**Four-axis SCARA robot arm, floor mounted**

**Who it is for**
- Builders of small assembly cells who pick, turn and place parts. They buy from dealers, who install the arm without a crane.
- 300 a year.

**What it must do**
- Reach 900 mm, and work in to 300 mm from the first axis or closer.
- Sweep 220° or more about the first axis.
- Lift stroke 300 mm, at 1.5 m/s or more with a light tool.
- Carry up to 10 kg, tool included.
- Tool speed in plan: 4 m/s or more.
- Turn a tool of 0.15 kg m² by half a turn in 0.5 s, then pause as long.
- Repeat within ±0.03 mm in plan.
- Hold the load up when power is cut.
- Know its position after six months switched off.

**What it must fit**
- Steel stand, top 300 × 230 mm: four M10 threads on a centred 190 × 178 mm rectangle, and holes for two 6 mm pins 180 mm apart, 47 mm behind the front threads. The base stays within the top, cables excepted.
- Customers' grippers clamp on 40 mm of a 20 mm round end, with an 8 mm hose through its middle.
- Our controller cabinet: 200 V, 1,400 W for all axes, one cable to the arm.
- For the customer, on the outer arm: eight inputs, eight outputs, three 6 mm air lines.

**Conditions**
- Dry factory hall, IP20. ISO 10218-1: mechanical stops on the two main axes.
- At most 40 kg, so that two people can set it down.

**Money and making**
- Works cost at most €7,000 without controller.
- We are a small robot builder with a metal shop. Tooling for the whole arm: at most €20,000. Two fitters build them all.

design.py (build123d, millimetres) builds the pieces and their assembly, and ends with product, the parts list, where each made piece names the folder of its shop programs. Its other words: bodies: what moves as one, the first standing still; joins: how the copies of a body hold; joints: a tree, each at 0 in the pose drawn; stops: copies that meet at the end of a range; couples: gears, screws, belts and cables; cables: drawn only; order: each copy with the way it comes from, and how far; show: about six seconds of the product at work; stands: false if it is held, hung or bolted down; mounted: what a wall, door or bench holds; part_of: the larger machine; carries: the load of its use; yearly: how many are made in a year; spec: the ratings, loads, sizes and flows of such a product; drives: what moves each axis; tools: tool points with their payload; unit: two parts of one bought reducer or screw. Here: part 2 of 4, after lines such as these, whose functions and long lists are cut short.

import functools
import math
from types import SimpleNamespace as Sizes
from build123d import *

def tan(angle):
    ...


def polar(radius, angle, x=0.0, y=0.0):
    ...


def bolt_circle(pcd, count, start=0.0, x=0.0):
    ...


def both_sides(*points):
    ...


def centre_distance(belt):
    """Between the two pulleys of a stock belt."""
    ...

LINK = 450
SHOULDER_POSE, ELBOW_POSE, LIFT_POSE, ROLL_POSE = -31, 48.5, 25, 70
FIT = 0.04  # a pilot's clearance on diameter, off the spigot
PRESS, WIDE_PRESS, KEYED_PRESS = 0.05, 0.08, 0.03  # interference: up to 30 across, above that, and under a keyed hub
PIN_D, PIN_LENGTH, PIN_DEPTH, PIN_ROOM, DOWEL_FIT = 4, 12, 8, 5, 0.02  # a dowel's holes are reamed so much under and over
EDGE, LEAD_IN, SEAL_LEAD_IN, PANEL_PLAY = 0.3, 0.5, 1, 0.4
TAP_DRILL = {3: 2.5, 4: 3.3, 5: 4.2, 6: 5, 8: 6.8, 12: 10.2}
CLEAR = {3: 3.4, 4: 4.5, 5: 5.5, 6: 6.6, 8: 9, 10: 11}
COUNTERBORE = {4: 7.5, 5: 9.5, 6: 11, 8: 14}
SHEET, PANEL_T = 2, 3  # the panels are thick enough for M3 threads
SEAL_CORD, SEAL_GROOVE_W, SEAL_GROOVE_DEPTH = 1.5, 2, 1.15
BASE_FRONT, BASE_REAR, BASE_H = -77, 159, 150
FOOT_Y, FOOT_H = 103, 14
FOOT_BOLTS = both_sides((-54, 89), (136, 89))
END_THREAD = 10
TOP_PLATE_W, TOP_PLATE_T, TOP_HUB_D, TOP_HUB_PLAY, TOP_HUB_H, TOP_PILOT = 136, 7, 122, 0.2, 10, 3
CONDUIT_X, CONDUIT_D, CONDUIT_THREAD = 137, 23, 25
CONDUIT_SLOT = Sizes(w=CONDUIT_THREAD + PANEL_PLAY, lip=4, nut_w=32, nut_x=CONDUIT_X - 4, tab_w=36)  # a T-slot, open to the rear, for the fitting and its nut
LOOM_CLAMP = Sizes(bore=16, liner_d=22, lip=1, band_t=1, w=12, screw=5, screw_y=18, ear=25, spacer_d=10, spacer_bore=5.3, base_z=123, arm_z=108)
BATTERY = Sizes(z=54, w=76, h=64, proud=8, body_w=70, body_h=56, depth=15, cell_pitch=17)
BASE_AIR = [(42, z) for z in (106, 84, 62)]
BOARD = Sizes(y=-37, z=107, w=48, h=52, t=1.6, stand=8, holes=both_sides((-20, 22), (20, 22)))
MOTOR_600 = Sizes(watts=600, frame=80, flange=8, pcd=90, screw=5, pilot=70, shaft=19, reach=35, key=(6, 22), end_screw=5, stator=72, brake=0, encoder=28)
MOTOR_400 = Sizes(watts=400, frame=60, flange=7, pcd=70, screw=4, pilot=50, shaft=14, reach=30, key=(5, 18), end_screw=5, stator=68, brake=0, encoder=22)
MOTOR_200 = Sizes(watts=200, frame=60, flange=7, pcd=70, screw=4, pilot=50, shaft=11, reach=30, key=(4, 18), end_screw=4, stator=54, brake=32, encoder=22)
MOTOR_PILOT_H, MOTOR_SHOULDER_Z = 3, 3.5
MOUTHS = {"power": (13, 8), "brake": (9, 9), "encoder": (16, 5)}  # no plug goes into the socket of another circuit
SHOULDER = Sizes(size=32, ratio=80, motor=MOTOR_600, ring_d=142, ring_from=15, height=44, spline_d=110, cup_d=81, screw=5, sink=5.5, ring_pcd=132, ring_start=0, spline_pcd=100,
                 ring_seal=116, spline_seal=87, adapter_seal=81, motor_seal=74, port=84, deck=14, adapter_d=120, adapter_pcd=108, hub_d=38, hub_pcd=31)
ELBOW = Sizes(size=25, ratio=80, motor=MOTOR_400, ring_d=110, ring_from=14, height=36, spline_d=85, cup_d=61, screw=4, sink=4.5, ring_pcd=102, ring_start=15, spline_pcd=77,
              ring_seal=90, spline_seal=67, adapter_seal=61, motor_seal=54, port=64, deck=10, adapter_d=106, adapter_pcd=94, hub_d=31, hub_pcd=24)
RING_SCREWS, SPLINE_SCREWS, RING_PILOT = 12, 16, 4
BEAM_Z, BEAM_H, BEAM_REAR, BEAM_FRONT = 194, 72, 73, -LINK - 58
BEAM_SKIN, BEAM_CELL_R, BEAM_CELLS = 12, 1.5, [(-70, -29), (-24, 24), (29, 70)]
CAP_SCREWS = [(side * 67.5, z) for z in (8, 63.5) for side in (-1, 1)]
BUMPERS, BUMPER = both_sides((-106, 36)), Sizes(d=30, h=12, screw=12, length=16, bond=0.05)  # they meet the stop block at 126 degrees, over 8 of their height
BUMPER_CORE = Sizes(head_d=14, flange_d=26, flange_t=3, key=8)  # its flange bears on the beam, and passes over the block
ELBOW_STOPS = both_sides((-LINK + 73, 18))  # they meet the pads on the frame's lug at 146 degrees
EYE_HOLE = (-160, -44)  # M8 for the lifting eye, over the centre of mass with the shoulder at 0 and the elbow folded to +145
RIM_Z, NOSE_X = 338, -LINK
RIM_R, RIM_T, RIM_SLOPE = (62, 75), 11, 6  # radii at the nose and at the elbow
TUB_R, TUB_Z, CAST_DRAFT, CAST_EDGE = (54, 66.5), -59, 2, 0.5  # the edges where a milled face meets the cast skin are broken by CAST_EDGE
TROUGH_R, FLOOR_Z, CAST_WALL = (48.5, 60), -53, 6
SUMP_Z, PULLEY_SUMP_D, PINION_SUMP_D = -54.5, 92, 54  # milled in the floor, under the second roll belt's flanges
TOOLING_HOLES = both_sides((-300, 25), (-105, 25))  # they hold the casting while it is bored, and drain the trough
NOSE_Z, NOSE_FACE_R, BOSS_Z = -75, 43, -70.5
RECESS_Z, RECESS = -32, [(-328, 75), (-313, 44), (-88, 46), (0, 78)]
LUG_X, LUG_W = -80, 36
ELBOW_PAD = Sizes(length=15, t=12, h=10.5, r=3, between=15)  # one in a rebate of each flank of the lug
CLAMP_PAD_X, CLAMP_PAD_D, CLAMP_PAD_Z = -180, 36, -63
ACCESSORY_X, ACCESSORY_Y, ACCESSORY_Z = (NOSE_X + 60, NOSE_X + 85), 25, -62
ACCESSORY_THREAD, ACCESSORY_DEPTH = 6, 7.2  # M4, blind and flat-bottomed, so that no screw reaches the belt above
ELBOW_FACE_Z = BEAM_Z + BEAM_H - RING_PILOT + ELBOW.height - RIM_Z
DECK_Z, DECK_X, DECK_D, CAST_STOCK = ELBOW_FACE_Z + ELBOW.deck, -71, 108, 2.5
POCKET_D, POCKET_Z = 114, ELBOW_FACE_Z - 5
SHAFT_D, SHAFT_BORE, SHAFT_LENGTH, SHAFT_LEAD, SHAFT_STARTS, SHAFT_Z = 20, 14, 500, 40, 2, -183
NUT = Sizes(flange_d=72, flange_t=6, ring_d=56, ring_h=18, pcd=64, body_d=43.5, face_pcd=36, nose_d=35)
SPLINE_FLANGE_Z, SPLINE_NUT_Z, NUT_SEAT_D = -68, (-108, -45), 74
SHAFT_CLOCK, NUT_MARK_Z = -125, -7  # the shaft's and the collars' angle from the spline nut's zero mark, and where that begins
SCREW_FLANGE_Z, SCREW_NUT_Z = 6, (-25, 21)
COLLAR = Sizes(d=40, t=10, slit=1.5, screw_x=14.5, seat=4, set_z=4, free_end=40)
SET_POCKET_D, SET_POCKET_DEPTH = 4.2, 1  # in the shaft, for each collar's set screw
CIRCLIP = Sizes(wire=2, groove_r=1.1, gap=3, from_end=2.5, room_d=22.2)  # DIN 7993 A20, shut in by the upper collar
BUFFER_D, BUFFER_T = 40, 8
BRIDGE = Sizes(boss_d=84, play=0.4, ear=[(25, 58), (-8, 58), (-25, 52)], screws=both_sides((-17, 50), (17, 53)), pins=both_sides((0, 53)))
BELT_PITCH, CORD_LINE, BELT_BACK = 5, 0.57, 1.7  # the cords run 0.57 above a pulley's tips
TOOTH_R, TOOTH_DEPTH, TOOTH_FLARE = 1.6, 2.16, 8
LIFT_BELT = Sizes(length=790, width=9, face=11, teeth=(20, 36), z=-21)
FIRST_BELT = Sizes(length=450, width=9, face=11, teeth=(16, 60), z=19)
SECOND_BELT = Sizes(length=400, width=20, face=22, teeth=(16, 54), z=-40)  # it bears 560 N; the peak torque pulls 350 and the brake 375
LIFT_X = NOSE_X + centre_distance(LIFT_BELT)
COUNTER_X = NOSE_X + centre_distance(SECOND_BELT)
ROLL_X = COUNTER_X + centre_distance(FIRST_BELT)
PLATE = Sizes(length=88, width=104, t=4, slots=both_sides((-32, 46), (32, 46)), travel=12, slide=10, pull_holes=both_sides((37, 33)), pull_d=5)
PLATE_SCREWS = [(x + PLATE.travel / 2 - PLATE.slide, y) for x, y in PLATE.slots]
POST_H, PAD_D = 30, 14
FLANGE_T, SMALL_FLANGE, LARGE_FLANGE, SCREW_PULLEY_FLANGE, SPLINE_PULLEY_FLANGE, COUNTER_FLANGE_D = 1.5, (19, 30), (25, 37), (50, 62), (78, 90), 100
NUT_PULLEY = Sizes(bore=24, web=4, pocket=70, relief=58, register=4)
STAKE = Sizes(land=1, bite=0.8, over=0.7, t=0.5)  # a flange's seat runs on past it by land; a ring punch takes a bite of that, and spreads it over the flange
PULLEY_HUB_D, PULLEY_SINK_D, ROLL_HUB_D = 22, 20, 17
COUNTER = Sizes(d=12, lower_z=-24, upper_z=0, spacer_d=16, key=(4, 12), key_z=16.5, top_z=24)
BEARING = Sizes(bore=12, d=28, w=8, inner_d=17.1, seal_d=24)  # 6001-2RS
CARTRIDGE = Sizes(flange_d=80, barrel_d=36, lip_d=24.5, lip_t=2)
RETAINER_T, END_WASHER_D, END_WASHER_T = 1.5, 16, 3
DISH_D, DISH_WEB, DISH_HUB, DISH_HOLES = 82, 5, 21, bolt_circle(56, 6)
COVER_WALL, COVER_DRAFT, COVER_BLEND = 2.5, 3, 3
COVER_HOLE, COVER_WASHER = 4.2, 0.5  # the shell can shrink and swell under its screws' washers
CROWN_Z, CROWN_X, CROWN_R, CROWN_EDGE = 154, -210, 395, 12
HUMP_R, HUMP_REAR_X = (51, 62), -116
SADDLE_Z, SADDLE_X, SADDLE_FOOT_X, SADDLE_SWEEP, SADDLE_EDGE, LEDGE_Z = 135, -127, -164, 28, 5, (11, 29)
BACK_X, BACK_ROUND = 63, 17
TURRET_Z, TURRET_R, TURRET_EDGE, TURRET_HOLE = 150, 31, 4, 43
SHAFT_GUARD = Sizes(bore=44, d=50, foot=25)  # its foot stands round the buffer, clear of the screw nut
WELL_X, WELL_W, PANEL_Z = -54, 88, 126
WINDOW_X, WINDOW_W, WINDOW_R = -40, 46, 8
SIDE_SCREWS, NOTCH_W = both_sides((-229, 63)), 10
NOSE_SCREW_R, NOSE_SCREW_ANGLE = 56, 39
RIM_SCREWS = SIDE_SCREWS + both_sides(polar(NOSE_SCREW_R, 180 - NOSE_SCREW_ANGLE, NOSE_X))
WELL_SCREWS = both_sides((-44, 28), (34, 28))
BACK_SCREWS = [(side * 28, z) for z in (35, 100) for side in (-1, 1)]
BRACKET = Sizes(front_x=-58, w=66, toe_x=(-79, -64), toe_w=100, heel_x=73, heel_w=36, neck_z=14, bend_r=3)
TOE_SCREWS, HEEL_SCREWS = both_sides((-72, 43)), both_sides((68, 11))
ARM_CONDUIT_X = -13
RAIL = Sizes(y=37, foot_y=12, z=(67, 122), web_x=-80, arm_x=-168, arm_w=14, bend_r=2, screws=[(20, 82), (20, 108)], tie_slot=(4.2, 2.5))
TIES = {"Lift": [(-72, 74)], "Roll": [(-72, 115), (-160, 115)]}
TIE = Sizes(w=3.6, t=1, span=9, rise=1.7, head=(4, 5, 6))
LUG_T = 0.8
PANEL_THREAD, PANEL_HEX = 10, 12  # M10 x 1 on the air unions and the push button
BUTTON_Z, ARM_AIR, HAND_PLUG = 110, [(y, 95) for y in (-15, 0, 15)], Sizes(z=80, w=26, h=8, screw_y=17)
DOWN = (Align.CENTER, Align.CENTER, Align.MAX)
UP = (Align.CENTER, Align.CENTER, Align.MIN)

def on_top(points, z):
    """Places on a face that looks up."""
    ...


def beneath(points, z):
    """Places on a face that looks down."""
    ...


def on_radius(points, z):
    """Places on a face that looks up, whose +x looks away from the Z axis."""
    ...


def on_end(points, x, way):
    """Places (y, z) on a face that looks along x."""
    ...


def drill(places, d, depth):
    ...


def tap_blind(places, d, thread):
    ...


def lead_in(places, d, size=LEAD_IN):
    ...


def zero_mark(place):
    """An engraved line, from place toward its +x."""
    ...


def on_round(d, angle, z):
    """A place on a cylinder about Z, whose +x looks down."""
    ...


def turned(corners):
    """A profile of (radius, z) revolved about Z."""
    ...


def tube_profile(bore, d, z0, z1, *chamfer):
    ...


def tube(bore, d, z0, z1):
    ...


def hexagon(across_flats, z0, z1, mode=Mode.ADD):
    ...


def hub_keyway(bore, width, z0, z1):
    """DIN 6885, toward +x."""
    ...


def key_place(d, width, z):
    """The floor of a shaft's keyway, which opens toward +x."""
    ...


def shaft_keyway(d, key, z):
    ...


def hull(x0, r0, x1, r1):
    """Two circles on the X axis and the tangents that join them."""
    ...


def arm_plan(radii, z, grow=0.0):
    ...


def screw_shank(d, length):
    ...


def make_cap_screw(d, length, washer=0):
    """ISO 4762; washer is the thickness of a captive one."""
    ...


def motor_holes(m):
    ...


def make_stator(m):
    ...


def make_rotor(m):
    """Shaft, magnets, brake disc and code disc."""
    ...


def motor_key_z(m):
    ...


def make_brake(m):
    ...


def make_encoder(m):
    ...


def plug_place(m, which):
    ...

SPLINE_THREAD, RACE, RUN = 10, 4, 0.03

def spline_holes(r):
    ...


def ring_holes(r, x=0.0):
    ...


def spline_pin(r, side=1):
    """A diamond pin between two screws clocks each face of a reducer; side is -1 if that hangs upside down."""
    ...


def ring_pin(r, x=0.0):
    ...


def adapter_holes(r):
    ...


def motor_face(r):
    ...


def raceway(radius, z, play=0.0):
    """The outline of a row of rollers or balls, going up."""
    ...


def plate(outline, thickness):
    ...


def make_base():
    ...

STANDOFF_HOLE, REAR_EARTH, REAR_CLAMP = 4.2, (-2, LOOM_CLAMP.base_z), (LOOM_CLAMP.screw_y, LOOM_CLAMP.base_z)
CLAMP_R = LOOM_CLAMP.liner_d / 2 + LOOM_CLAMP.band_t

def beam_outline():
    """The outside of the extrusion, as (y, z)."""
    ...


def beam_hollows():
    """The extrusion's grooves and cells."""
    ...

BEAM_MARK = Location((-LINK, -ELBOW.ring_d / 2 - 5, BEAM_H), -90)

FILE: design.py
def make_beam():
    with BuildPart() as beam:
        extrude(Plane.YZ.offset(BEAM_FRONT) * beam_outline(), BEAM_REAR - BEAM_FRONT, dir=(1, 0, 0))
        chamfer(beam.faces().filter_by(Axis.X).edges(), EDGE)
        extrude(Plane.YZ.offset(BEAM_FRONT) * beam_hollows(), BEAM_REAR - BEAM_FRONT, dir=(1, 0, 0), mode=Mode.SUBTRACT)
        drill(beneath([(0, 0)], 0), SHOULDER.ring_d, RING_PILOT)
        lead_in(beneath([(0, 0)], 0), SHOULDER.ring_d)
        drill(beneath(ring_holes(SHOULDER), 0), SHOULDER.screw, BEAM_SKIN)
        drill(beneath(BUMPERS, 0), BUMPER.screw, BEAM_SKIN + BEAM_CELL_R)
        drill(on_top([(-LINK, 0)], BEAM_H), ELBOW.ring_d, RING_PILOT)
        lead_in(on_top([(-LINK, 0)], BEAM_H), ELBOW.ring_d)
        drill(on_top(ring_holes(ELBOW, -LINK), BEAM_H), ELBOW.screw, BEAM_SKIN)
        drill(on_top(ELBOW_STOPS + [EYE_HOLE], BEAM_H), 8, BEAM_SKIN)
        drill(beneath(ring_pin(SHOULDER), 0) + on_top(ring_pin(ELBOW, -LINK), BEAM_H), PIN_D - DOWEL_FIT, BEAM_SKIN)
        zero_mark(BEAM_MARK)
        tap_blind(on_end(CAP_SCREWS, BEAM_FRONT, -1) + on_end(CAP_SCREWS, BEAM_REAR, 1), 4, END_THREAD)
    return beam.part


def end_cap_outline():
    with BuildSketch() as outline:
        add(beam_outline())
        offset(amount=-0.5)
        with Locations(*CAP_SCREWS):
            Circle(CLEAR[4] / 2, mode=Mode.SUBTRACT)
    return outline.sketch


@functools.cache
def make_end_cap():
    return plate(end_cap_outline(), SHEET)


def bumper_head(bond=0.0):
    """Corners of the stopper bolt's flange and head."""
    flange, head, step = BUMPER_CORE.flange_d / 2 + bond, BUMPER_CORE.head_d / 2 + bond, BUMPER_CORE.flange_t + bond
    return [(flange, 0), (flange, step), (head, step), (head, BUMPER.h)]


def make_bumper_core():
    with BuildPart() as bolt:
        add(turned([*screw_shank(BUMPER.screw, BUMPER.length), (BUMPER.screw / 2, 0), *bumper_head(), (0, BUMPER.h)]))
        hexagon(BUMPER_CORE.key, BUMPER.h / 2, BUMPER.h, Mode.SUBTRACT)
    return bolt.part


def make_bumper():
    """Hard urethane, which its maker bonds to the stopper bolt; crushed to the bolt's head, it takes about 33 J."""
    return turned([(BUMPER.d / 2, 0), (BUMPER.d / 2, BUMPER.h, LEAD_IN), *bumper_head(BUMPER.bond)[::-1]])


# ==== Second arm: frame and cover

PLATE_PADS = [(at + x, y) for at in (COUNTER_X, ROLL_X, LIFT_X) for x, y in PLATE_SCREWS]
BRIDGE_SCREWS = [(NOSE_X + x, y) for x, y in BRIDGE.screws]
BRIDGE_PINS = [(NOSE_X + x, y) for x, y in BRIDGE.pins]
ACCESSORY_HOLES = both_sides(*((x, ACCESSORY_Y) for x in ACCESSORY_X))
ELBOW_PADS = both_sides((LUG_X + ELBOW_PAD.length / 2, (ELBOW_PAD.between + ELBOW_PAD.t) / 2))
PAD_THREAD, RIM_THREAD, BRIDGE_THREAD = 13, 7, 9
FRAME_MARKS = [Location((0, 2 - POCKET_D / 2, BOSS_Z), -90) * Rot(180, 0, 0), Location((NOSE_X + 2 - NUT_SEAT_D / 2, 0, NOSE_Z), 180) * Rot(180, 0, 0)]


def flank_recess(side, grow):
    """The step in each flank of the frame, or with grow the shelf that it makes inside."""
    (x0, _), (x1, _) = RECESS[0], RECESS[-1]
    corners = [(x0 - grow, 110), *((x - grow * (k < 2), y - grow) for k, (x, y) in enumerate(RECESS)), (x1, 110)]
    with BuildPart() as recess:
        with BuildSketch(Plane.XY.offset(NOSE_Z - 5)) as plan:
            Polygon(*[(x, side * y) for x, y in corners][::side], align=None)
            for (x, y), radius in zip(corners, (8, 12, 9 + grow / 2, 60, 8, 8)):
                fillet([v for v in plan.vertices() if math.dist((v.X, v.Y), (x, side * y)) < 0.1], radius)
        extrude(amount=RECESS_Z + grow - NOSE_Z + 5, taper=CAST_DRAFT)
        fillet(recess.faces().sort_by(Axis.Z)[-1].edges(), 3 + grow / 2)
    return recess.part


def trough(stock):
    """The room inside the frame, between its shelves, pads and elbow deck."""
    with BuildPart() as room:
        extrude(arm_plan(TROUGH_R, FLOOR_Z, FLOOR_Z * tan(CAST_DRAFT)), stock + 1 - FLOOR_Z, taper=-CAST_DRAFT)
        for side in (-1, 1):
            add(flank_recess(side, CAST_WALL), mode=Mode.SUBTRACT)
        with BuildSketch(Plane.XZ) as deck:
            Polygon((DECK_X - 1, TUB_Z), (LINK, TUB_Z), (LINK, DECK_Z + CAST_STOCK), (DECK_X, DECK_Z + CAST_STOCK), align=None)
            fillet([v for v in deck.vertices() if abs(v.X - DECK_X) < 0.1], 4)
        extrude(amount=LINK, both=True, mode=Mode.SUBTRACT)
        fillet(room.faces().sort_by(Axis.Z)[0].edges(), 3)
        with BuildSketch(Plane.XY.offset(stock + 2)) as pads:
            with Locations(*[(x, y + math.copysign(15, y)) for x, y in PLATE_PADS + TOE_SCREWS]):
                SlotCenterToCenter(30, PAD_D - 2 * stock * tan(CAST_DRAFT), rotation=90)
        extrude(pads.sketch, TUB_Z - stock - 2, taper=-CAST_DRAFT, mode=Mode.SUBTRACT)
    return room.part


def frame_outside(stock):
    """The casting's outside; stock is what the machined faces carry."""
    lean, slope_z = tan(CAST_DRAFT), -RIM_T - RIM_SLOPE
    nose_r, boss_r = (r + (TUB_Z - slope_z) * lean - 0.3 for r in TUB_R)
    with BuildPart() as frame:
        extrude(arm_plan(RIM_R, stock, stock * lean), -RIM_T - stock, taper=CAST_DRAFT)
        loft([arm_plan(RIM_R, -RIM_T, -RIM_T * lean), arm_plan(TUB_R, slope_z)], ruled=True)
        extrude(arm_plan(TUB_R, slope_z), TUB_Z - slope_z, taper=CAST_DRAFT)
        fillet(frame.faces().sort_by(Axis.Z)[0].edges(), 3)
        fillet([e for e in frame.edges() if abs(e.center().Z - slope_z) < 0.01], 4)
        for side in (-1, 1):
            add(flank_recess(side, 0), mode=Mode.SUBTRACT)
        with BuildSketch(Plane.XZ.shift_origin((NOSE_X, 0, 0))) as nose:
            Polygon((0, NOSE_Z), (NOSE_FACE_R, NOSE_Z), (nose_r - 3 * lean, TUB_Z - 3), (nose_r + CAST_WALL * lean, FLOOR_Z), (0, FLOOR_Z), align=None)
            fillet([v for v in nose.vertices() if abs(v.Y - TUB_Z + 3) < 0.1], 14)
            fillet([v for v in nose.vertices() if abs(v.X - NOSE_FACE_R) < 0.1], 5)
        revolve(axis=Axis((NOSE_X, 0, 0), (0, 0, 1)))
        add(turned([(0, BOSS_Z - stock), (boss_r + (BOSS_Z - stock - TUB_Z) * lean, BOSS_Z - stock), (boss_r + CAST_WALL * lean, FLOOR_Z), (0, FLOOR_Z)]))
        with BuildSketch(Plane.XY.offset(BOSS_Z - stock)):
            with Locations((LUG_X, 0)):
                RectangleRounded(LUG_W, LUG_W, 3, align=(Align.MIN, Align.CENTER))
        extrude(amount=TUB_Z + 1 + stock - BOSS_Z, taper=-CAST_DRAFT)
        with BuildSketch(Plane.XY.offset(CLAMP_PAD_Z)):
            with Locations((CLAMP_PAD_X, 0)):
                Circle(CLAMP_PAD_D / 2)
        extrude(amount=TUB_Z + 1 - CLAMP_PAD_Z, taper=-30)
        with BuildSketch(Plane.XY.offset(ACCESSORY_Z - stock)):
            with Locations(*both_sides((sum(ACCESSORY_X) / 2, ACCESSORY_Y))):
                SlotCenterToCenter(ACCESSORY_X[1] - ACCESSORY_X[0], PAD_D - 2 - 2 * stock * tan(15))
        extrude(amount=TUB_Z + 1 + stock - ACCESSORY_Z, taper=-15)
    return frame.part


def faces_at(part, *heights):
    """The level faces at those heights."""
    return part.faces().filter_by(Plane.XY).filter_by(lambda face: round(face.center().Z, 2) in heights)


def make_frame():
    centre, nose = [(0, 0)], [(NOSE_X, 0)]
    with BuildPart() as frame:
        add(frame_outside(0))
        chamfer(faces_at(frame.part, 0, BOSS_Z, ACCESSORY_Z, CLAMP_PAD_Z).edges(), CAST_EDGE)
        add(trough(0), mode=Mode.SUBTRACT)
        # elbow: room for the reducer, its pilot, the port for the wave generator
        drill(beneath(centre, BOSS_Z), POCKET_D, POCKET_Z - BOSS_Z)
        lead_in(beneath(centre, BOSS_Z), POCKET_D, CAST_EDGE)
        drill(beneath(centre, POCKET_Z), ELBOW.spline_d, ELBOW_FACE_Z - POCKET_Z)
        lead_in(beneath(centre, POCKET_Z), ELBOW.spline_d)
        drill(on_top(centre, DECK_Z + CAST_STOCK), DECK_D, CAST_STOCK)
        drill(on_top(centre, DECK_Z), ELBOW.port, ELBOW.deck)
        lead_in(on_top(centre, DECK_Z), ELBOW.port, SEAL_LEAD_IN)
        drill(on_top(spline_holes(ELBOW), DECK_Z), CLEAR[ELBOW.screw], ELBOW.deck)
        drill(on_top(spline_holes(ELBOW), DECK_Z), COUNTERBORE[ELBOW.screw], ELBOW.sink)
        drill(on_top(adapter_holes(ELBOW), DECK_Z), 5, DECK_Z - POCKET_Z)
        drill(on_top(spline_pin(ELBOW, -1), DECK_Z), PIN_D - DOWEL_FIT, ELBOW.deck)
        # stop lug: a rebate for each pad, open to the front and the flank
        with BuildSketch(Plane.XY.offset(BOSS_Z)):
            with Locations(*both_sides((LUG_X, ELBOW_PAD.between / 2 + ELBOW_PAD.t))):
                RectangleRounded(2 * ELBOW_PAD.length, 2 * ELBOW_PAD.t, ELBOW_PAD.r)
        extrude(amount=ELBOW_PAD.h, mode=Mode.SUBTRACT)
        # nose: seat of the spline nut
        drill(beneath(nose, NOSE_Z), NUT_SEAT_D, SPLINE_FLANGE_Z - NOSE_Z)
        lead_in(beneath(nose, NOSE_Z), NUT_SEAT_D, CAST_EDGE)
        drill(beneath(nose, SPLINE_FLANGE_Z), NUT.ring_d, FLOOR_Z - SPLINE_FLANGE_Z)
        lead_in(beneath(nose, SPLINE_FLANGE_Z), NUT.ring_d)
        drill(beneath(bolt_circle(NUT.pcd, 6, 0, NOSE_X), SPLINE_FLANGE_Z), 4, FLOOR_Z - SPLINE_FLANGE_Z)
        drill(beneath(ACCESSORY_HOLES, ACCESSORY_Z), TAP_DRILL[4], ACCESSORY_DEPTH)
        drill(beneath(ACCESSORY_HOLES, ACCESSORY_Z), 4, ACCESSORY_THREAD)
        lead_in(beneath(ACCESSORY_HOLES, ACCESSORY_Z), 4, EDGE)
        drill(beneath([(CLAMP_PAD_X, 0)], CLAMP_PAD_Z), 6, FLOOR_Z - CLAMP_PAD_Z)  # for the shipping clamp
        lead_in(beneath([(CLAMP_PAD_X, 0)], CLAMP_PAD_Z), 6, EDGE)
        drill(on_top(nose, 0), PULLEY_SUMP_D, -SUMP_Z)
        drill(on_top([(COUNTER_X, 0)], 0), PINION_SUMP_D, -SUMP_Z)
        drill(beneath(TOOLING_HOLES, TUB_Z), CLEAR[5], FLOOR_Z - TUB_Z)
        lead_in(beneath(TOOLING_HOLES, TUB_Z), CLEAR[5], CAST_EDGE)
        for place in FRAME_MARKS:
            zero_mark(place)
        # rim
        tap_blind(on_top(PLATE_PADS, 0), 5, PAD_THREAD)
        tap_blind(on_top(BRIDGE_SCREWS + TOE_SCREWS, 0), 4, BRIDGE_THREAD)
        tap_blind(on_top(RIM_SCREWS + HEEL_SCREWS, 0), 3, RIM_THREAD)
        drill(on_top(BRIDGE_PINS, 0), PIN_D - DOWEL_FIT, PIN_DEPTH)
    return frame.part


def make_elbow_pad():
    """Urethane of Shore D 70; a stop's head, pressed 7 into it, gives up about 21 J."""
    with BuildPart() as pad:
        with BuildSketch():
            RectangleRounded(ELBOW_PAD.length, ELBOW_PAD.t, ELBOW_PAD.r)
        extrude(amount=ELBOW_PAD.h)
    return pad.part


def upper_edges(part):
    """Where a flank meets a top face."""
    flanks = [e for f in part.faces() if 0 <= f.normal_at().Z <= 0.2 for e in f.edges()]
    return [e for f in part.faces() if f.normal_at().Z > 0.2 for e in f.edges() if any(e.is_same(k) for k in flanks)]


def cover_hump(wall, foot):
    grow = -foot * tan(COVER_DRAFT) - wall
    with BuildPart() as hump:
        extrude(Pos(0, 0, foot) * hull(NOSE_X, HUMP_R[0] + grow, HUMP_REAR_X, HUMP_R[1] + grow), CROWN_Z + 5 - foot, taper=COVER_DRAFT)
        with BuildSketch(Plane.XZ):
            with Locations((CROWN_X, CROWN_Z - CROWN_R)):
                Circle(CROWN_R - wall)
            with Locations((CROWN_X, CROWN_Z - wall)):
                Rectangle(LINK, CROWN_R, align=(Align.MIN, Align.MAX))
        extrude(amount=LINK, both=True, mode=Mode.INTERSECT)
        fillet(upper_edges(hump.part), CROWN_EDGE - wall)
    return hump.part


def cover_skirt(wall, foot):
    """The low band round the nose, which sweeps up into the saddle over the elbow."""
    grow, front = -foot * tan(COVER_DRAFT) - wall, NOSE_X - RIM_R[0] - 20
    with BuildPart() as skirt:
        with BuildSketch(Plane.XY.offset(foot)) as plan:
            add(arm_plan(RIM_R, 0, grow))
            with Locations((BACK_X + grow, 0)):
                Rectangle(LINK, LINK, align=(Align.MIN, Align.CENTER), mode=Mode.SUBTRACT)
            fillet(plan.vertices().group_by(Axis.X)[-1], BACK_ROUND + grow)
        extrude(amount=CROWN_Z - foot, taper=COVER_DRAFT)
        with BuildSketch(Plane.XZ) as flank:
            Polygon((front, foot - 20), (LINK, foot - 20), (LINK, SADDLE_Z), (SADDLE_X, SADDLE_Z), (SADDLE_FOOT_X, LEDGE_Z[1]), (front, LEDGE_Z[0]), align=None)
            fillet([v for v in flank.vertices() if abs(v.X - SADDLE_FOOT_X) < 0.1], SADDLE_SWEEP)
            fillet([v for v in flank.vertices() if abs(v.X - SADDLE_X) < 0.1], SADDLE_EDGE + 3)
            if wall:
                offset(amount=-wall)
        extrude(amount=LINK, both=True, mode=Mode.INTERSECT)
        fillet(upper_edges(skirt.part), SADDLE_EDGE - wall)
        # the well that takes the conduit fitting
        with BuildSketch(Plane.XY.offset(PANEL_Z + COVER_WALL - wall)):
            with Locations((WELL_X - wall, 0)):
                RectangleRounded(LINK / 2, WELL_W + 2 * wall, 6 + wall, align=(Align.MIN, Align.CENTER))
        extrude(amount=20, taper=-COVER_DRAFT, mode=Mode.SUBTRACT)
        fillet(skirt.edges(Select.NEW), COVER_BLEND - wall)
        # a notch down to the rim for each screw
        with BuildSketch(Plane.XY.offset(COVER_WALL - wall)):
            with Locations(*[Location((x, y), 0 if x > NOSE_X else 90 - math.copysign(NOSE_SCREW_ANGLE, y)) for x, y in RIM_SCREWS]):
                Rectangle(NOTCH_W + 2 * wall, 3 * NOTCH_W)
        extrude(amount=40, taper=-COVER_DRAFT, mode=Mode.SUBTRACT)
        fillet([e for e in skirt.edges(Select.NEW) if e.center().Z > COVER_BLEND], COVER_BLEND - wall)
    return skirt.part


def cover_turret(wall, foot):
    top_r, top = TURRET_R - wall, TURRET_Z - wall
    with BuildPart() as turret:
        with Locations((NOSE_X, 0, foot)):
            Cone(top_r + (TURRET_Z - foot) * tan(COVER_DRAFT), top_r + wall * tan(COVER_DRAFT), top - foot, align=UP)
        fillet(turret.edges().sort_by(Axis.Z)[-1], TURRET_EDGE - wall)
    return turret.part


@functools.cache
def cover_body(wall=0.0, foot=0.0):
    """The cover's outside, or with wall its inside, down to foot."""
    with BuildPart() as body:
        add(cover_hump(wall, foot))
        add(cover_turret(wall, foot + 1))
        fillet(body.edges(Select.NEW), COVER_BLEND + wall)
        add(cover_skirt(wall, foot))
    return body.part


def on_back(points, out=0.0):
    """Places (y, z) on the user panel's face, which leans with the cover's draft."""
    return [Location((BACK_X - COVER_WALL - z * tan(COVER_DRAFT), y, z), (0, 90 - COVER_DRAFT, 0)) * Pos(0, 0, out) for y, z in points]


def make_cover():
    with BuildPart() as cover:
        add(cover_body())
        add(cover_body(COVER_WALL, -10), mode=Mode.SUBTRACT)
        drill(on_top([(NOSE_X, 0)], TURRET_Z), TURRET_HOLE, 2 * COVER_WALL)
        with BuildSketch(Plane.XY.offset(-1)):
            with Locations((WINDOW_X, 0)):
                RectangleRounded(LINK / 2, WINDOW_W, WINDOW_R, align=(Align.MIN, Align.CENTER))
        extrude(amount=CROWN_Z, mode=Mode.SUBTRACT)
        drill(on_top(RIM_SCREWS, COVER_WALL) + on_top(WELL_SCREWS, PANEL_Z + COVER_WALL), COVER_HOLE, COVER_WALL)
        drill(on_back(BACK_SCREWS, COVER_WALL + 1), COVER_HOLE, COVER_WALL + 2)
    return cover.part


def make_shaft_guard():
    """Glued under the turret's hole, it keeps fingers off the belts when the shaft is down; origin on the shaft's axis, level with the rim."""
    return tube(SHAFT_GUARD.bore, SHAFT_GUARD.d, SHAFT_GUARD.foot, TURRET_Z - COVER_WALL)


def bracket_profile():
    """Corners of the bracket's upper face as (x, z), from toe to heel."""
    back = lambda z: BACK_X - COVER_WALL - z * tan(COVER_DRAFT)
    return [(BRACKET.toe_x[0], PANEL_T), (BRACKET.front_x, PANEL_T), (BRACKET.front_x, PANEL_Z), (back(PANEL_Z), PANEL_Z), (back(PANEL_T), PANEL_T), (BRACKET.heel_x, PANEL_T)]


HAND_SCREWS = [(side * HAND_PLUG.screw_y, HAND_PLUG.z) for side in (-1, 1)]
ARM_EARTH, ARM_CLAMP = (18, -18), (-LOOM_CLAMP.screw_y, LOOM_CLAMP.arm_z)


def make_harness_bracket():
    """Carries the conduit over the elbow motor; its back is the user panel."""
    b, upper = BRACKET, bracket_profile()
    lean = PANEL_T / math.cos(math.radians(COVER_DRAFT))
    lower = [(b.toe_x[0], 0), (b.front_x + PANEL_T, 0), (b.front_x + PANEL_T, PANEL_Z - PANEL_T), (upper[3][0] - lean + PANEL_T * tan(COVER_DRAFT), PANEL_Z - PANEL_T), (upper[4][0] - lean + PANEL_T * tan(COVER_DRAFT), 0), (b.heel_x, 0)]
    with BuildPart() as bracket:
        with BuildSketch(Plane.XZ) as side:
            Polygon(*lower, *upper[::-1], align=None)
            for corners, radius in (([upper[1], upper[4], lower[2], lower[3]], b.bend_r), ([lower[1], lower[4], upper[2], upper[3]], b.bend_r + PANEL_T)):
                fillet([v for v in side.vertices() if any(math.dist((v.X, v.Y), c) < 0.01 for c in corners)], radius)
        extrude(amount=b.w / 2, both=True)
        with BuildSketch():
            with Locations((sum(b.toe_x) / 2, 0)):
                Rectangle(b.toe_x[1] - b.toe_x[0], b.toe_w)
        extrude(amount=PANEL_T)
        with Locations(*on_back([(side * (b.heel_w + b.w) / 2, b.neck_z) for side in (-1, 1)])):
            Box(2 * b.neck_z, b.w, 2 * b.neck_z, align=(Align.MIN, Align.CENTER, Align.CENTER), mode=Mode.SUBTRACT)
        drill(on_top(TOE_SCREWS, PANEL_T), CLEAR[4], PANEL_T)
        drill(on_top(HEEL_SCREWS, PANEL_T), CLEAR[3], PANEL_T)
        drill(on_top([(ARM_CONDUIT_X, 0)], PANEL_Z), CONDUIT_THREAD + PANEL_PLAY, PANEL_T)
        drill(on_top(WELL_SCREWS, PANEL_Z) + on_back(BACK_SCREWS + HAND_SCREWS), 3, PANEL_T)
        drill(on_top([ARM_EARTH], PANEL_Z), CLEAR[4], PANEL_T)
        drill(on_end([ARM_CLAMP], b.front_x, -1), CLEAR[LOOM_CLAMP.screw], PANEL_T)
        drill(on_end(RAIL.screws, b.front_x, -1), 4, PANEL_T)
        drill(on_back(ARM_AIR + [(0, BUTTON_Z)]), PANEL_THREAD + PANEL_PLAY, PANEL_T)
        with Locations(*on_back([(0, HAND_PLUG.z)])):
            Box(HAND_PLUG.h + PANEL_PLAY, HAND_PLUG.w + PANEL_PLAY, PANEL_T, align=DOWN, mode=Mode.SUBTRACT)
    return bracket.part


TIE_SPOTS = [spot for spots in TIES.values() for spot in spots]


def rail_outline(end):
    """The rail's outer face as (x, z), drawn back as far as end, with a slot or notch on both sides of each tie."""
    r, (foot, top) = RAIL, RAIL.z
    with BuildSketch() as outline:
        Polygon((end, foot), (end, top), (r.arm_x, top), (r.arm_x, top - r.arm_w), (r.web_x, top - r.arm_w), (r.web_x, foot), align=None)
        fillet([v for v in outline.vertices() if v.X < end - 1], SHEET)
        with Locations(*TIE_SPOTS), GridLocations(0, TIE.span + r.tie_slot[1], 1, 2):
            Rectangle(*r.tie_slot, mode=Mode.SUBTRACT)
    return outline.sketch


def make_lead_rail():
    """Screwed to the bracket's front, it bends forward just beyond that one's cut edge and runs on past the lift motor."""
    r, back, front = RAIL, BRACKET.front_x, BRACKET.front_x - SHEET
    with BuildPart() as rail:
        with BuildSketch(Plane.XY.offset(r.z[0])) as plan:
            Polygon((back, r.foot_y), (back, r.y), (r.arm_x, r.y), (r.arm_x, r.y - SHEET), (front, r.y - SHEET), (front, r.foot_y), align=None)
            for corner, radius in (((front, r.y - SHEET), r.bend_r), ((back, r.y), r.bend_r + SHEET)):
                fillet([v for v in plan.vertices() if math.dist((v.X, v.Y), corner) < 0.01], radius)
        extrude(amount=r.z[1] - r.z[0])
        extrude(Plane.XZ * rail_outline(back), r.y, both=True, mode=Mode.INTERSECT)
        drill(on_end(r.screws, front, -1), CLEAR[4], SHEET)
    return rail.part


@functools.cache
def make_cable_tie():
    """As drawn tight round the rail and a motor's three leads; origin on the rail's face, which looks toward +x."""
    t = TIE
    with BuildPart() as tie:
        with BuildSketch():
            for grow, mode in ((t.t, Mode.ADD), (0, Mode.SUBTRACT)):
                r, back = t.span / 2 + grow, -SHEET - grow
                with BuildLine():
                    Polyline((t.rise, r), (back, r), (back, -r), (t.rise, -r))
                    ThreePointArc((t.rise, -r), (t.rise + r, 0), (t.rise, r))
                make_face(mode=mode)
        extrude(amount=t.w / 2, both=True)
        with Locations((t.rise + t.span / 2, 0, 0)):
            Box(*t.head, align=(Align.MIN, Align.CENTER, Align.CENTER))
    return tie.part


def make_hand_connector():
    h = HAND_PLUG
    with BuildPart() as shell:
        Box(h.h + 3, 2 * h.screw_y + 7, 1, align=UP)
        with Locations((0, 0, 6)):
            Box(h.h, h.w, 16, align=DOWN)
        with BuildSketch(Plane.XY.offset(6)):
            Trapezoid(h.w - 2, h.h - 2, 80, rotation=90)
        extrude(amount=-5, mode=Mode.SUBTRACT)
        drill(on_top(both_sides((0, h.screw_y)), 1), CLEAR[3], 1)
    return shell.part


def make_button():
    """Brake release."""
    r = PANEL_THREAD / 2
    return turned([(0, -16), (r - 1, -16), (r - 1, -9), (r, -9), (r, 0), (r + 1.5, 0), (r + 1.5, 2, 0.5), (3.5, 2), (3.5, 5, 1), (0, 5)])


def make_earth_lug():
    """Ring terminal M4, its barrel toward +x."""
    with BuildPart() as lug:
        add(tube(4.3, 8, 0, LUG_T))
        with Locations((3, 0, 0)):
            Box(4, 3.6, LUG_T, align=(Align.MIN, Align.CENTER, Align.MIN))
        with Locations((6, 0, 0)):
            Box(6, 3.6, 3.6, align=(Align.MIN, Align.CENTER, Align.MIN))
    return lug.part


# ==== Ball screw spline

BALL_R, BALL_DEPTH, SPLINE_GROOVES, NUT_THREAD = 1.6, 0.9, 4, 9

BALL_CENTRE = SHAFT_D / 2 + BALL_R - BALL_DEPTH
COLLAR_Z, CIRCLIP_Z = (COLLAR.free_end, SHAFT_LENGTH - COLLAR.t), SHAFT_LENGTH - CIRCLIP.from_end


def make_shaft():
    """Origin at the tool end, which is 20 h7 and free for 40 below the collar; the helix runs out through the top end, which goes into the nuts first."""
    r, start = (SHAFT_D - 0.02) / 2, COLLAR.free_end + COLLAR.t + 8
    pitch = SHAFT_LEAD // SHAFT_STARTS
    with BuildPart() as half_turn:
        with BuildLine():
            Helix(SHAFT_LEAD, pitch, BALL_CENTRE)
        with BuildSketch(Plane.XZ):
            with Locations((BALL_CENTRE, 0)):
                Circle(BALL_R)
        sweep(is_frenet=True)
    with BuildPart() as shaft:
        add(turned([(SHAFT_BORE / 2, 0, LEAD_IN), (r, 0, LEAD_IN), (r, SHAFT_LENGTH, LEAD_IN), (SHAFT_BORE / 2, SHAFT_LENGTH, LEAD_IN)]))
        for k in range(math.ceil((SHAFT_LENGTH - start) / pitch)):
            with Locations((0, 0, start + k * pitch)), PolarLocations(0, SHAFT_STARTS, 10):
                add(half_turn.part, mode=Mode.SUBTRACT)
        with PolarLocations(BALL_CENTRE, SPLINE_GROOVES, 45):
            Cylinder(BALL_R, SHAFT_LENGTH, align=UP, mode=Mode.SUBTRACT)
        with Locations((0, 0, CIRCLIP_Z)):
            Torus((SHAFT_D - CIRCLIP.wire) / 2 + CIRCLIP.groove_r, CIRCLIP.groove_r, mode=Mode.SUBTRACT)
        drill([on_round(SHAFT_D, -90, z + COLLAR.set_z) for z in COLLAR_Z], SET_POCKET_D, SET_POCKET_DEPTH)
    return shaft.part


def make_circlip():
    """DIN 7993 A20."""
    with BuildPart() as ring:
        Torus(SHAFT_D / 2, CIRCLIP.wire / 2)
        Box(SHAFT_D, CIRCLIP.gap, SHAFT_D, align=(Align.MIN, Align.CENTER, Align.CENTER), mode=Mode.SUBTRACT)
    return ring.part


NUT_RACE_Z = 6


def nut_holes(pcd, x=0.0):
    return bolt_circle(pcd, 6, 0, x)


@functools.cache
def make_support_ring():
    """Outer ring of a nut's support bearing; origin on the face of its flange that bears."""
    n, bore = NUT, (NUT.body_d - FIT) / 2
    with BuildPart() as ring:
        add(turned([(bore + RUN, -n.flange_t), (n.flange_d / 2, -n.flange_t, LEAD_IN), (n.flange_d / 2, 0), ((n.ring_d - FIT) / 2, 0), ((n.ring_d - FIT) / 2, n.ring_h, LEAD_IN), (bore + RUN, n.ring_h), *raceway(bore, NUT_RACE_Z, RUN)[::-1]]))
        drill(on_top(nut_holes(n.pcd), 0), CLEAR[4], n.flange_t)
    return ring.part


def ball_nut(tail, face):
    """A nut's body from its tail's corners to its pulley face."""
    body = (NUT.body_d - FIT) / 2
    with BuildPart() as nut:
        add(turned([*tail, *raceway(body, NUT_RACE_Z), (body, face, LEAD_IN), (SHAFT_D / 2 + 0.01, face, LEAD_IN)]))
        drill(on_top(nut_holes(NUT.face_pcd), face), 4, NUT_THREAD)
    return nut.part


SPLINE_FACE, SCREW_FACE = SPLINE_NUT_Z[1] - SPLINE_FLANGE_Z, SCREW_FLANGE_Z - SCREW_NUT_Z[0]


def make_spline_nut():
    end, step = SPLINE_NUT_Z[0] - SPLINE_FLANGE_Z, 1 - NUT.flange_t
    with BuildPart() as nut:
        add(ball_nut([(SHAFT_D / 2 + 0.01, end), (NUT.nose_d / 2, end, LEAD_IN), (NUT.nose_d / 2, step), ((NUT.body_d - FIT) / 2, step)], SPLINE_FACE))
        with Locations((0, 0, end + 5)):
            with PolarLocations(BALL_CENTRE, SPLINE_GROOVES, 45):
                Cylinder(BALL_R - 0.02, SPLINE_FACE - end - 10, align=UP)  # the rows of balls
        zero_mark(on_round(NUT.nose_d, 180 - SHAFT_CLOCK, NUT_MARK_Z))
    return nut.part


def make_screw_nut():
    end = SCREW_FLANGE_Z - SCREW_NUT_Z[1]
    return ball_nut([(SHAFT_D / 2 + 0.01, end), ((NUT.body_d - FIT) / 2, end, LEAD_IN)], SCREW_FACE)


def buffer_outline():
    with BuildSketch() as ring:
        Circle(BUFFER_D / 2)
        Circle(SHAFT_D / 2 + 1, mode=Mode.SUBTRACT)
    return ring.sketch


def make_buffer():
    return plate(buffer_outline(), BUFFER_T)


CLAMP_SEAT = Location((COLLAR.screw_x, -COLLAR.seat, COLLAR.t / 2), (90, 0, 0))
SET_SCREW_MOUTH = on_round(COLLAR.d, -90, COLLAR.set_z)
RING_SEAT_Z = COLLAR.t - CIRCLIP.from_end - CIRCLIP.wire / 2
COLLAR_PROFILE = [*tube_profile(SHAFT_D, COLLAR.d, 0, COLLAR.t, LEAD_IN)[:3], (CIRCLIP.room_d / 2, COLLAR.t, EDGE), (CIRCLIP.room_d / 2, RING_SEAT_Z), (SHAFT_D / 2, RING_SEAT_Z)]


@functools.cache
def make_collar():
    c = COLLAR
    with BuildPart() as collar:
        add(turned(COLLAR_PROFILE))
        Box(c.d, c.slit, c.t, align=(Align.MIN, Align.CENTER, Align.MIN), mode=Mode.SUBTRACT)
        with BuildSketch(CLAMP_SEAT) as seat:
            SlotCenterPoint((c.d / 4, 0), (0, 0), COUNTERBORE[4])
        extrude(seat.sketch, c.d / 2, mode=Mode.SUBTRACT)
        drill([CLAMP_SEAT], CLEAR[4], c.seat)
        drill([CLAMP_SEAT], 4, c.d / 2)
        drill([SET_SCREW_MOUTH], 4, c.d / 2)
    return collar.part


def bridge_outline():
    with BuildSketch() as outline:
        Polygon(*BRIDGE.ear, *[(x, -y) for x, y in BRIDGE.ear[::-1]], align=None)
        Circle(BRIDGE.boss_d / 2)
        fillet(outline.vertices(), 6)
    return outline.sketch


def make_nut_bridge():
    """Holds the screw nut over the spline nut; the nut centres itself on the shaft before its screws are drawn tight."""
    with BuildPart() as bridge:
        extrude(bridge_outline(), SCREW_FLANGE_Z)
        drill([Pos(0, 0, SCREW_FLANGE_Z)], NUT.ring_d + BRIDGE.play, SCREW_FLANGE_Z)
        lead_in([Pos(0, 0, SCREW_FLANGE_Z)], NUT.ring_d + BRIDGE.play)
        drill(on_top(nut_holes(NUT.pcd), SCREW_FLANGE_Z), 4, SCREW_FLANGE_Z)
        drill(on_top(BRIDGE.screws, SCREW_FLANGE_Z), CLEAR[4], SCREW_FLANGE_Z)
        drill(on_top(BRIDGE.pins, SCREW_FLANGE_Z), PIN_D + DOWEL_FIT, SCREW_FLANGE_Z)
    return bridge.part


# ==== Belt drives


def tip_radius(teeth):
    return teeth * BELT_PITCH / 2 / math.pi - CORD_LINE


def groove_centre(teeth):
    return tip_radius(teeth) - TOOTH_DEPTH + TOOTH_R


def cut_teeth(teeth, z0, z1):
    centre = groove_centre(teeth)
    flank = polar(TOOTH_R, 90 + TOOTH_FLARE, centre)
    mouth = polar(2, TOOTH_FLARE, *flank)
    with BuildSketch(Plane.XY.offset(z0)) as groove:
        with BuildLine():
            ThreePointArc(flank, (centre - TOOTH_R, 0), (flank[0], -flank[1]))
            Polyline((flank[0], -flank[1]), (mouth[0], -mouth[1]), mouth, flank)
        make_face()
    cutter = extrude(groove.sketch, z1 - z0, dir=(0, 0, 1), mode=Mode.PRIVATE)
    with PolarLocations(0, teeth):
        add(cutter, mode=Mode.SUBTRACT)


def pulley_faces(belt, mid):
    return mid - belt.face / 2, mid + belt.face / 2


SPLINE_FACES, SCREW_FACES = pulley_faces(SECOND_BELT, SECOND_BELT.z - SPLINE_NUT_Z[1]), pulley_faces(LIFT_BELT, SCREW_NUT_Z[0] - LIFT_BELT.z)
LIFT_MOTOR_Z, ROLL_MOTOR_Z = PLATE.t, POST_H + PLATE.t
LIFT_FACES, ROLL_FACES = pulley_faces(LIFT_BELT, LIFT_MOTOR_Z - LIFT_BELT.z), pulley_faces(FIRST_BELT, ROLL_MOTOR_Z - FIRST_BELT.z)
PINION_FACES, WHEEL_FACES = pulley_faces(SECOND_BELT, SECOND_BELT.z), pulley_faces(FIRST_BELT, FIRST_BELT.z)
SEAT_LENGTH = FLANGE_T + STAKE.land
PINION_ENDS, PINION_BORE, PINION_KEY = (PINION_FACES[0] - SEAT_LENGTH, PINION_FACES[1] + SEAT_LENGTH), MOTOR_200.shaft, MOTOR_200.key
PULLEY_END = MOTOR_200.reach + 0.5  # the end washer bears here, just past the shaft


def flange_seat(d, face, way, staked):
    """Corners, going up, of the seat that runs that way from a pulley's face: as turned, or with its end staked all round over the flange."""
    r, back, end = d / 2, face + way * FLANGE_T, face + way * SEAT_LENGTH
    bead = [(r, back), (r + STAKE.over, back), (r + STAKE.over, back + way * STAKE.t), (r - STAKE.bite, back + way * STAKE.t), (r - STAKE.bite, end)]
    return [(r, face), *(bead if staked else [(r, end, EDGE)])][::way]


def between_flanges(d, teeth, faces, staked):
    """Corners of a pulley's rim, from the end of one flange's seat to the end of the other's."""
    return [*flange_seat(d, faces[0], -1, staked), *((tip_radius(teeth), z) for z in faces), *flange_seat(d, faces[1], 1, staked)]


def spline_pulley_profile(staked):
    """Origin on the nut's face; it hangs over the nut's ring, and has a flange under the belt."""
    (z0, z1), tip, p = SPLINE_FACES, tip_radius(SECOND_BELT.teeth[1]), NUT_PULLEY
    return [(NUT.body_d / 2, -p.register, LEAD_IN), (p.relief / 2, -p.register), (p.relief / 2, z0 - SEAT_LENGTH), *flange_seat(SPLINE_PULLEY_FLANGE[0] + WIDE_PRESS, z0, -1, staked), (tip, z0), (tip, z1),
            (p.pocket / 2, z1), (p.pocket / 2, p.web), (p.bore / 2, p.web), (p.bore / 2, 0), (NUT.body_d / 2, 0)]


def screw_pulley_profile(staked):
    """Origin on the nut's face; it has a flange on each side."""
    p, rim = NUT_PULLEY, between_flanges(SCREW_PULLEY_FLANGE[0] + WIDE_PRESS, LIFT_BELT.teeth[1], SCREW_FACES, staked)
    return [(NUT.body_d / 2, SCREW_FACES[0] - SEAT_LENGTH, LEAD_IN), *rim, (p.bore / 2, p.web), (p.bore / 2, 0), (NUT.body_d / 2, 0)]


def nut_pulley(profile, belt, faces):
    with BuildPart() as pulley:
        add(turned(profile))
        cut_teeth(belt.teeth[1], *faces)
        drill(beneath(nut_holes(NUT.face_pcd), 0), CLEAR[4], NUT_PULLEY.web)
    return pulley.part


def make_spline_pulley(staked=True):
    return nut_pulley(spline_pulley_profile(staked), SECOND_BELT, SPLINE_FACES)


def make_screw_pulley(staked=True):
    return nut_pulley(screw_pulley_profile(staked), LIFT_BELT, SCREW_FACES)


def lift_pulley_profile(staked):
    """Origin on its motor's flange face."""
    (z0, z1), bore, rim = LIFT_FACES, MOTOR_200.shaft / 2, between_flanges(LARGE_FLANGE[0] + PRESS, LIFT_BELT.teeth[0], LIFT_FACES, staked)
    return [(bore, MOTOR_SHOULDER_Z, EDGE), (PULLEY_HUB_D / 2, MOTOR_SHOULDER_Z, LEAD_IN), (PULLEY_HUB_D / 2, z0 - SEAT_LENGTH), *rim,
            (PULLEY_SINK_D / 2, z1 + SEAT_LENGTH), (PULLEY_SINK_D / 2, PULLEY_END), (bore, PULLEY_END)]


def roll_pulley_profile(staked):
    """Origin on its motor's flange face."""
    (z0, z1), hub, bore, rim = ROLL_FACES, ROLL_HUB_D / 2, MOTOR_200.shaft / 2, between_flanges(SMALL_FLANGE[0] + PRESS, FIRST_BELT.teeth[0], ROLL_FACES, staked)
    return [(bore, MOTOR_SHOULDER_Z, EDGE), (hub, MOTOR_SHOULDER_Z, EDGE), (hub, z0 - SEAT_LENGTH), *rim, (hub, z1 + SEAT_LENGTH), (hub, PULLEY_END, EDGE), (bore, PULLEY_END)]


def pinion_profile(staked):
    """Of the second roll stage, in the countershaft's frame."""
    (foot, top), bore = PINION_ENDS, PINION_BORE / 2
    return [(bore, foot), *between_flanges(SMALL_FLANGE[0] + PRESS, SECOND_BELT.teeth[0], PINION_FACES, staked), (bore, top, EDGE)]


def keyed_pulley(profile, belt, faces, ends):
    with BuildPart() as pulley:
        add(turned(profile))
        cut_teeth(belt.teeth[0], *faces)
        hub_keyway(MOTOR_200.shaft, MOTOR_200.key[0], *ends)
    return pulley.part


def make_lift_pulley(staked=True):
    return keyed_pulley(lift_pulley_profile(staked), LIFT_BELT, LIFT_FACES, (MOTOR_SHOULDER_Z, PULLEY_END))


def make_roll_pulley(staked=True):
    return keyed_pulley(roll_pulley_profile(staked), FIRST_BELT, ROLL_FACES, (MOTOR_SHOULDER_Z, PULLEY_END))


def make_pinion(staked=True):
    return keyed_pulley(pinion_profile(staked), SECOND_BELT, PINION_FACES, PINION_ENDS)


def flange_profile(bore, d):
    """Its face at z = 0 guides the belt, and is eased at the rim."""
    return [(bore / 2, 0), (d / 2 - 2, 0), (d / 2, 0.5), (d / 2, FLANGE_T), (bore / 2, FLANGE_T)]


def make_small_flange():
    return turned(flange_profile(*SMALL_FLANGE))


def make_large_flange():
    return turned(flange_profile(*LARGE_FLANGE))


def make_screw_pulley_flange():
    return turned(flange_profile(*SCREW_PULLEY_FLANGE))


def make_spline_pulley_flange():
    return turned(flange_profile(*SPLINE_PULLEY_FLANGE))


COUNTER_THREAD, HUB_Z, STUB_D = 10, COUNTER.upper_z + BEARING.w, PINION_BORE + KEYED_PRESS


def countershaft_profile():
    """The pinion is pressed on below its collar, over a key."""
    (foot, top), c = PINION_ENDS, COUNTER
    return [(0, foot), (STUB_D / 2, foot, LEAD_IN), (STUB_D / 2, top), (c.spacer_d / 2, top), (c.spacer_d / 2, c.lower_z), (c.d / 2, c.lower_z), (c.d / 2, c.top_z, LEAD_IN), (0, c.top_z)]


def make_countershaft():
    with BuildPart() as shaft:
        add(turned(countershaft_profile()))
        shaft_keyway(PINION_BORE, PINION_KEY, SECOND_BELT.z)
        shaft_keyway(COUNTER.d, COUNTER.key, COUNTER.key_z)
        tap_blind([Pos(0, 0, COUNTER.top_z)], 4, COUNTER_THREAD)
    return shaft.part


def counter_pulley_profile():
    """With a flange under the belt."""
    (z0, z1), tip, bore, rim = WHEEL_FACES, tip_radius(FIRST_BELT.teeth[1]), COUNTER.d / 2, COUNTER_FLANGE_D / 2
    return [(bore, HUB_Z, EDGE), (DISH_HUB / 2, HUB_Z, LEAD_IN), (DISH_HUB / 2, z0 - FLANGE_T), (rim, z0 - FLANGE_T), (rim, z0, LEAD_IN), (tip, z0), (tip, z1), (bore, z1)]


def make_counter_pulley():
    """Dished, to pass over the cartridge's screws."""
    z0, z1 = WHEEL_FACES
    with BuildPart() as pulley:
        add(turned(counter_pulley_profile()))
        add(tube(DISH_HUB, DISH_D, z0 - FLANGE_T, z1 - DISH_WEB), mode=Mode.SUBTRACT)
        drill(on_top(DISH_HOLES, z1), CLEAR[6], DISH_WEB)
        cut_teeth(FIRST_BELT.teeth[1], z0, z1)
        hub_keyway(COUNTER.d, COUNTER.key[0], HUB_Z, z1)
    return pulley.part


def cartridge_profile():
    c, pilot, foot = CARTRIDGE, (MOTOR_200.pilot - FIT) / 2, COUNTER.lower_z - CARTRIDGE.lip_t
    return [(c.lip_d / 2, foot), (c.barrel_d / 2, foot, LEAD_IN), (c.barrel_d / 2, 0), (pilot, 0, LEAD_IN), (pilot, PLATE.t), (c.flange_d / 2, PLATE.t), (c.flange_d / 2, HUB_Z, LEAD_IN),
            (BEARING.d / 2, HUB_Z, LEAD_IN), (BEARING.d / 2, COUNTER.lower_z), (c.lip_d / 2, COUNTER.lower_z)]


def make_cartridge():
    """Holds the countershaft's bearings, and sits on a motor plate as a motor would."""
    with BuildPart() as cartridge:
        add(turned(cartridge_profile()))
        drill(on_top(motor_holes(MOTOR_200), HUB_Z), CLEAR[4], HUB_Z - PLATE.t)
    return cartridge.part


SPACER_H = COUNTER.upper_z - COUNTER.lower_z - BEARING.w
SPACER_PROFILE = tube_profile(COUNTER.d + 0.2, COUNTER.spacer_d, 0, SPACER_H, EDGE)
SLEEVE_PROFILE = tube_profile(CARTRIDGE.lip_d, BEARING.d - 0.1, 0, SPACER_H, EDGE)


def make_bearing_spacer():
    return turned(SPACER_PROFILE)


def make_bearing_sleeve():
    return turned(SLEEVE_PROFILE)


def retainer_outline():
    with BuildSketch() as ring:
        Circle(CARTRIDGE.flange_d / 2)
        Circle(CARTRIDGE.lip_d / 2, mode=Mode.SUBTRACT)
        with Locations(*motor_holes(MOTOR_200)):
            Circle(CLEAR[4] / 2, mode=Mode.SUBTRACT)
    return ring.sketch


def make_retainer():
    return plate(retainer_outline(), RETAINER_T)


def end_washer_outline():
    with BuildSketch() as ring:
        Circle(END_WASHER_D / 2)
        Circle(CLEAR[4] / 2, mode=Mode.SUBTRACT)
    return ring.sketch


def make_end_washer():
    return plate(end_washer_outline(), END_WASHER_T)


def motor_plate_outline(pilot):
    """Its slots let it slide, to fit and tension the belt."""
    with BuildSketch() as outline:
        RectangleRounded(PLATE.length, PLATE.width, 4)
        Circle(pilot / 2, mode=Mode.SUBTRACT)
        with Locations(*PLATE.slots):
            SlotCenterToCenter(PLATE.travel, CLEAR[5], mode=Mode.SUBTRACT)
        with Locations(*PLATE.pull_holes):
            Circle(PLATE.pull_d / 2, mode=Mode.SUBTRACT)
    return outline.sketch


@functools.cache
def make_motor_plate():
    with BuildPart() as carrier:
        extrude(motor_plate_outline(MOTOR_200.pilot), PLATE.t)
        lead_in([Pos(0, 0, PLATE.t)], MOTOR_200.pilot)
        drill(on_top(motor_holes(MOTOR_200), PLATE.t), 4, PLATE.t)
    return carrier.part


def timing_belt(belt):
    """Round the driven pulley at the origin and the driving one toward +x; drawn without its teeth."""
    driver, driven = (tip_radius(teeth) for teeth in belt.teeth)
    with BuildPart() as band:
        for back, mode in ((BELT_BACK, Mode.ADD), (0, Mode.SUBTRACT)):
            extrude(hull(0, driven + back, centre_distance(belt), driver + back), belt.width / 2, both=True, mode=mode)
    return band.part


# ==== Where things stand

FLIP = Rot(180, 0, 0)
ARM_1 = Rot(0, 0, SHOULDER_POSE) * Pos(0, 0, BEAM_Z)
ARM_2 = ARM_1 * Pos(-LINK, 0, RIM_Z - BEAM_Z) * Rot(0, 0, ELBOW_POSE)
FRONT_PLATE = Location(Plane((BASE_FRONT, 0, 0), x_dir=(0, -1, 0), z_dir=(-1, 0, 0)))
REAR_PLATE = Location(Plane((BASE_REAR, 0, 0), x_dir=(0, 1, 0), z_dir=(1, 0, 0)))
END_CAPS = [ARM_1 * Location(Plane((x, 0, 0), x_dir=(0, way, 0), z_dir=(way, 0, 0))) for x, way in ((BEAM_FRONT, -1), (BEAM_REAR, 1))]
BATTERY_AT = FRONT_PLATE * Pos(0, BATTERY.z, SHEET)
BOARD_AT = REAR_PLATE * Pos(BOARD.y, BOARD.z, PANEL_T - BOARD.stand) * Rot(0, 180, 0)
SHOULDER_AT = Pos(0, 0, BASE_H + TOP_PLATE_T - TOP_PILOT)
SHOULDER_RING = Rot(0, 0, SHOULDER_POSE) * SHOULDER_AT
SHOULDER_MOTOR = SHOULDER_AT * Pos(0, 0, motor_face(SHOULDER)) * Rot(0, 0, 180)  # its sockets look at the front plate
ELBOW_AT = ARM_2 * Pos(0, 0, ELBOW_FACE_Z) * FLIP
ELBOW_RING = ELBOW_AT * Rot(0, 0, ELBOW_POSE)
ELBOW_MOTOR = ELBOW_AT * Pos(0, 0, motor_face(ELBOW)) * Rot(0, 0, 90)
LIFT_MOTOR = ARM_2 * Pos(LIFT_X, 0, LIFT_MOTOR_Z) * FLIP * Rot(0, 0, -90)
ROLL_MOTOR = ARM_2 * Pos(ROLL_X, 0, ROLL_MOTOR_Z) * FLIP * Rot(0, 0, -90)
COUNTER_AT = ARM_2 * Pos(COUNTER_X, 0, 0)
PLATES = [COUNTER_AT, ARM_2 * Pos(ROLL_X, 0, POST_H), ARM_2 * Pos(LIFT_X, 0, 0)]
NOSE = ARM_2 * Pos(NOSE_X, 0, 0)
SPLINE_RING, SCREW_RING = NOSE * Pos(0, 0, SPLINE_FLANGE_Z), NOSE * Pos(0, 0, SCREW_FLANGE_Z) * FLIP
SPLINE_NUT, SHAFT_AT = (at * Rot(0, 0, ROLL_POSE + SHAFT_CLOCK) for at in (SPLINE_RING, NOSE * Pos(0, 0, SHAFT_Z)))
SPLINE_PULLEY, SCREW_PULLEY = SPLINE_NUT * Pos(0, 0, SPLINE_FACE), SCREW_RING * Pos(0, 0, SCREW_FACE)
COLLARS = [SHAFT_AT * Pos(0, 0, z) for z in COLLAR_Z]
FITTINGS = [Pos(CONDUIT_X, 0, BASE_H), ARM_2 * Pos(ARM_CONDUIT_X, 0, PANEL_Z)]
UPWARD = Vector(0, 0, 1)
TOWARD_ARM = Vector(*tuple(FITTINGS[1].position - FITTINGS[0].position)[:2]).normalized()
ACROSS_ARCH = UPWARD.cross(TOWARD_ARM)
CONDUIT_NUTS = [at * Pos(0, 0, -wall) * FLIP for at, wall in zip(FITTINGS, (CONDUIT_SLOT.lip, PANEL_T))]
LOOM_CLAMPS = [Pos(CONDUIT_X, 0, LOOM_CLAMP.base_z), ARM_2 * Pos(ARM_CONDUIT_X, 0, LOOM_CLAMP.arm_z) * Rot(0, 0, 180)]
CLAMP_SPACERS = [BASE_REAR - CONDUIT_X - CLAMP_R, ARM_CONDUIT_X - CLAMP_R - BRACKET.front_x - PANEL_T]  # their lengths, from the clamps to the rear plate and the bracket
CLAMP_SCREWS = [length + 15 for length in CLAMP_SPACERS]
TIE_PLACES = [ARM_2 * Location(Plane((x, RAIL.y, z), x_dir=(0, 1, 0), z_dir=(1, 0, 0))) for x, z in TIE_SPOTS]
DIAMOND_PINS = [at for r, spline, ring in ((SHOULDER, SHOULDER_AT, SHOULDER_RING), (ELBOW, ELBOW_AT, ELBOW_RING))
                for at in (spline * on_radius(spline_pin(r), 0)[0], ring * on_radius(ring_pin(r), r.height)[0] * FLIP)]
PANEL = [ARM_2 * at for at in on_back(ARM_AIR + [(0, BUTTON_Z), (0, HAND_PLUG.z)])]
AIR_UNIONS = [REAR_PLATE * at for at in on_top(BASE_AIR, PANEL_T)] + PANEL[:3]
EARTH_LUGS = [REAR_PLATE * Pos(*REAR_EARTH, 0) * FLIP * Rot(0, 0, 90), ARM_2 * Pos(*ARM_EARTH, PANEL_Z - PANEL_T) * FLIP * Rot(0, 0, -90)]
MOTORS = {"Shoulder": (SHOULDER_MOTOR, MOTOR_600), "Elbow": (ELBOW_MOTOR, MOTOR_400), "Lift": (LIFT_MOTOR, MOTOR_200), "Roll": (ROLL_MOTOR, MOTOR_200)}
PLUGS = {which: {name: at * plug_place(m, which) for name, (at, m) in MOTORS.items() if m.brake or which != "brake"} for which in MOUTHS}
SEAL_Z = SEAL_GROOVE_DEPTH / 2


def motor_key_place(m):
    return key_place(m.shaft, m.key[0], motor_key_z(m))


def flange_places(faces):
    return [Pos(0, 0, faces[0]) * FLIP, Pos(0, 0, faces[1])]


if __name__ == "__main__":
    stator_200, rotor_200, brake_200, encoder_200 = (make(MOTOR_200) for make in (make_stator, make_rotor, make_brake, make_encoder))
    assembly = Compound(children=[
        Pos(0, 0, 0) * make_base(),  # Base-1
        *[at * make_cap_screw(10, FOOT_H) for at in on_top(FOOT_BOLTS, FOOT_H)],  # Foot bolt
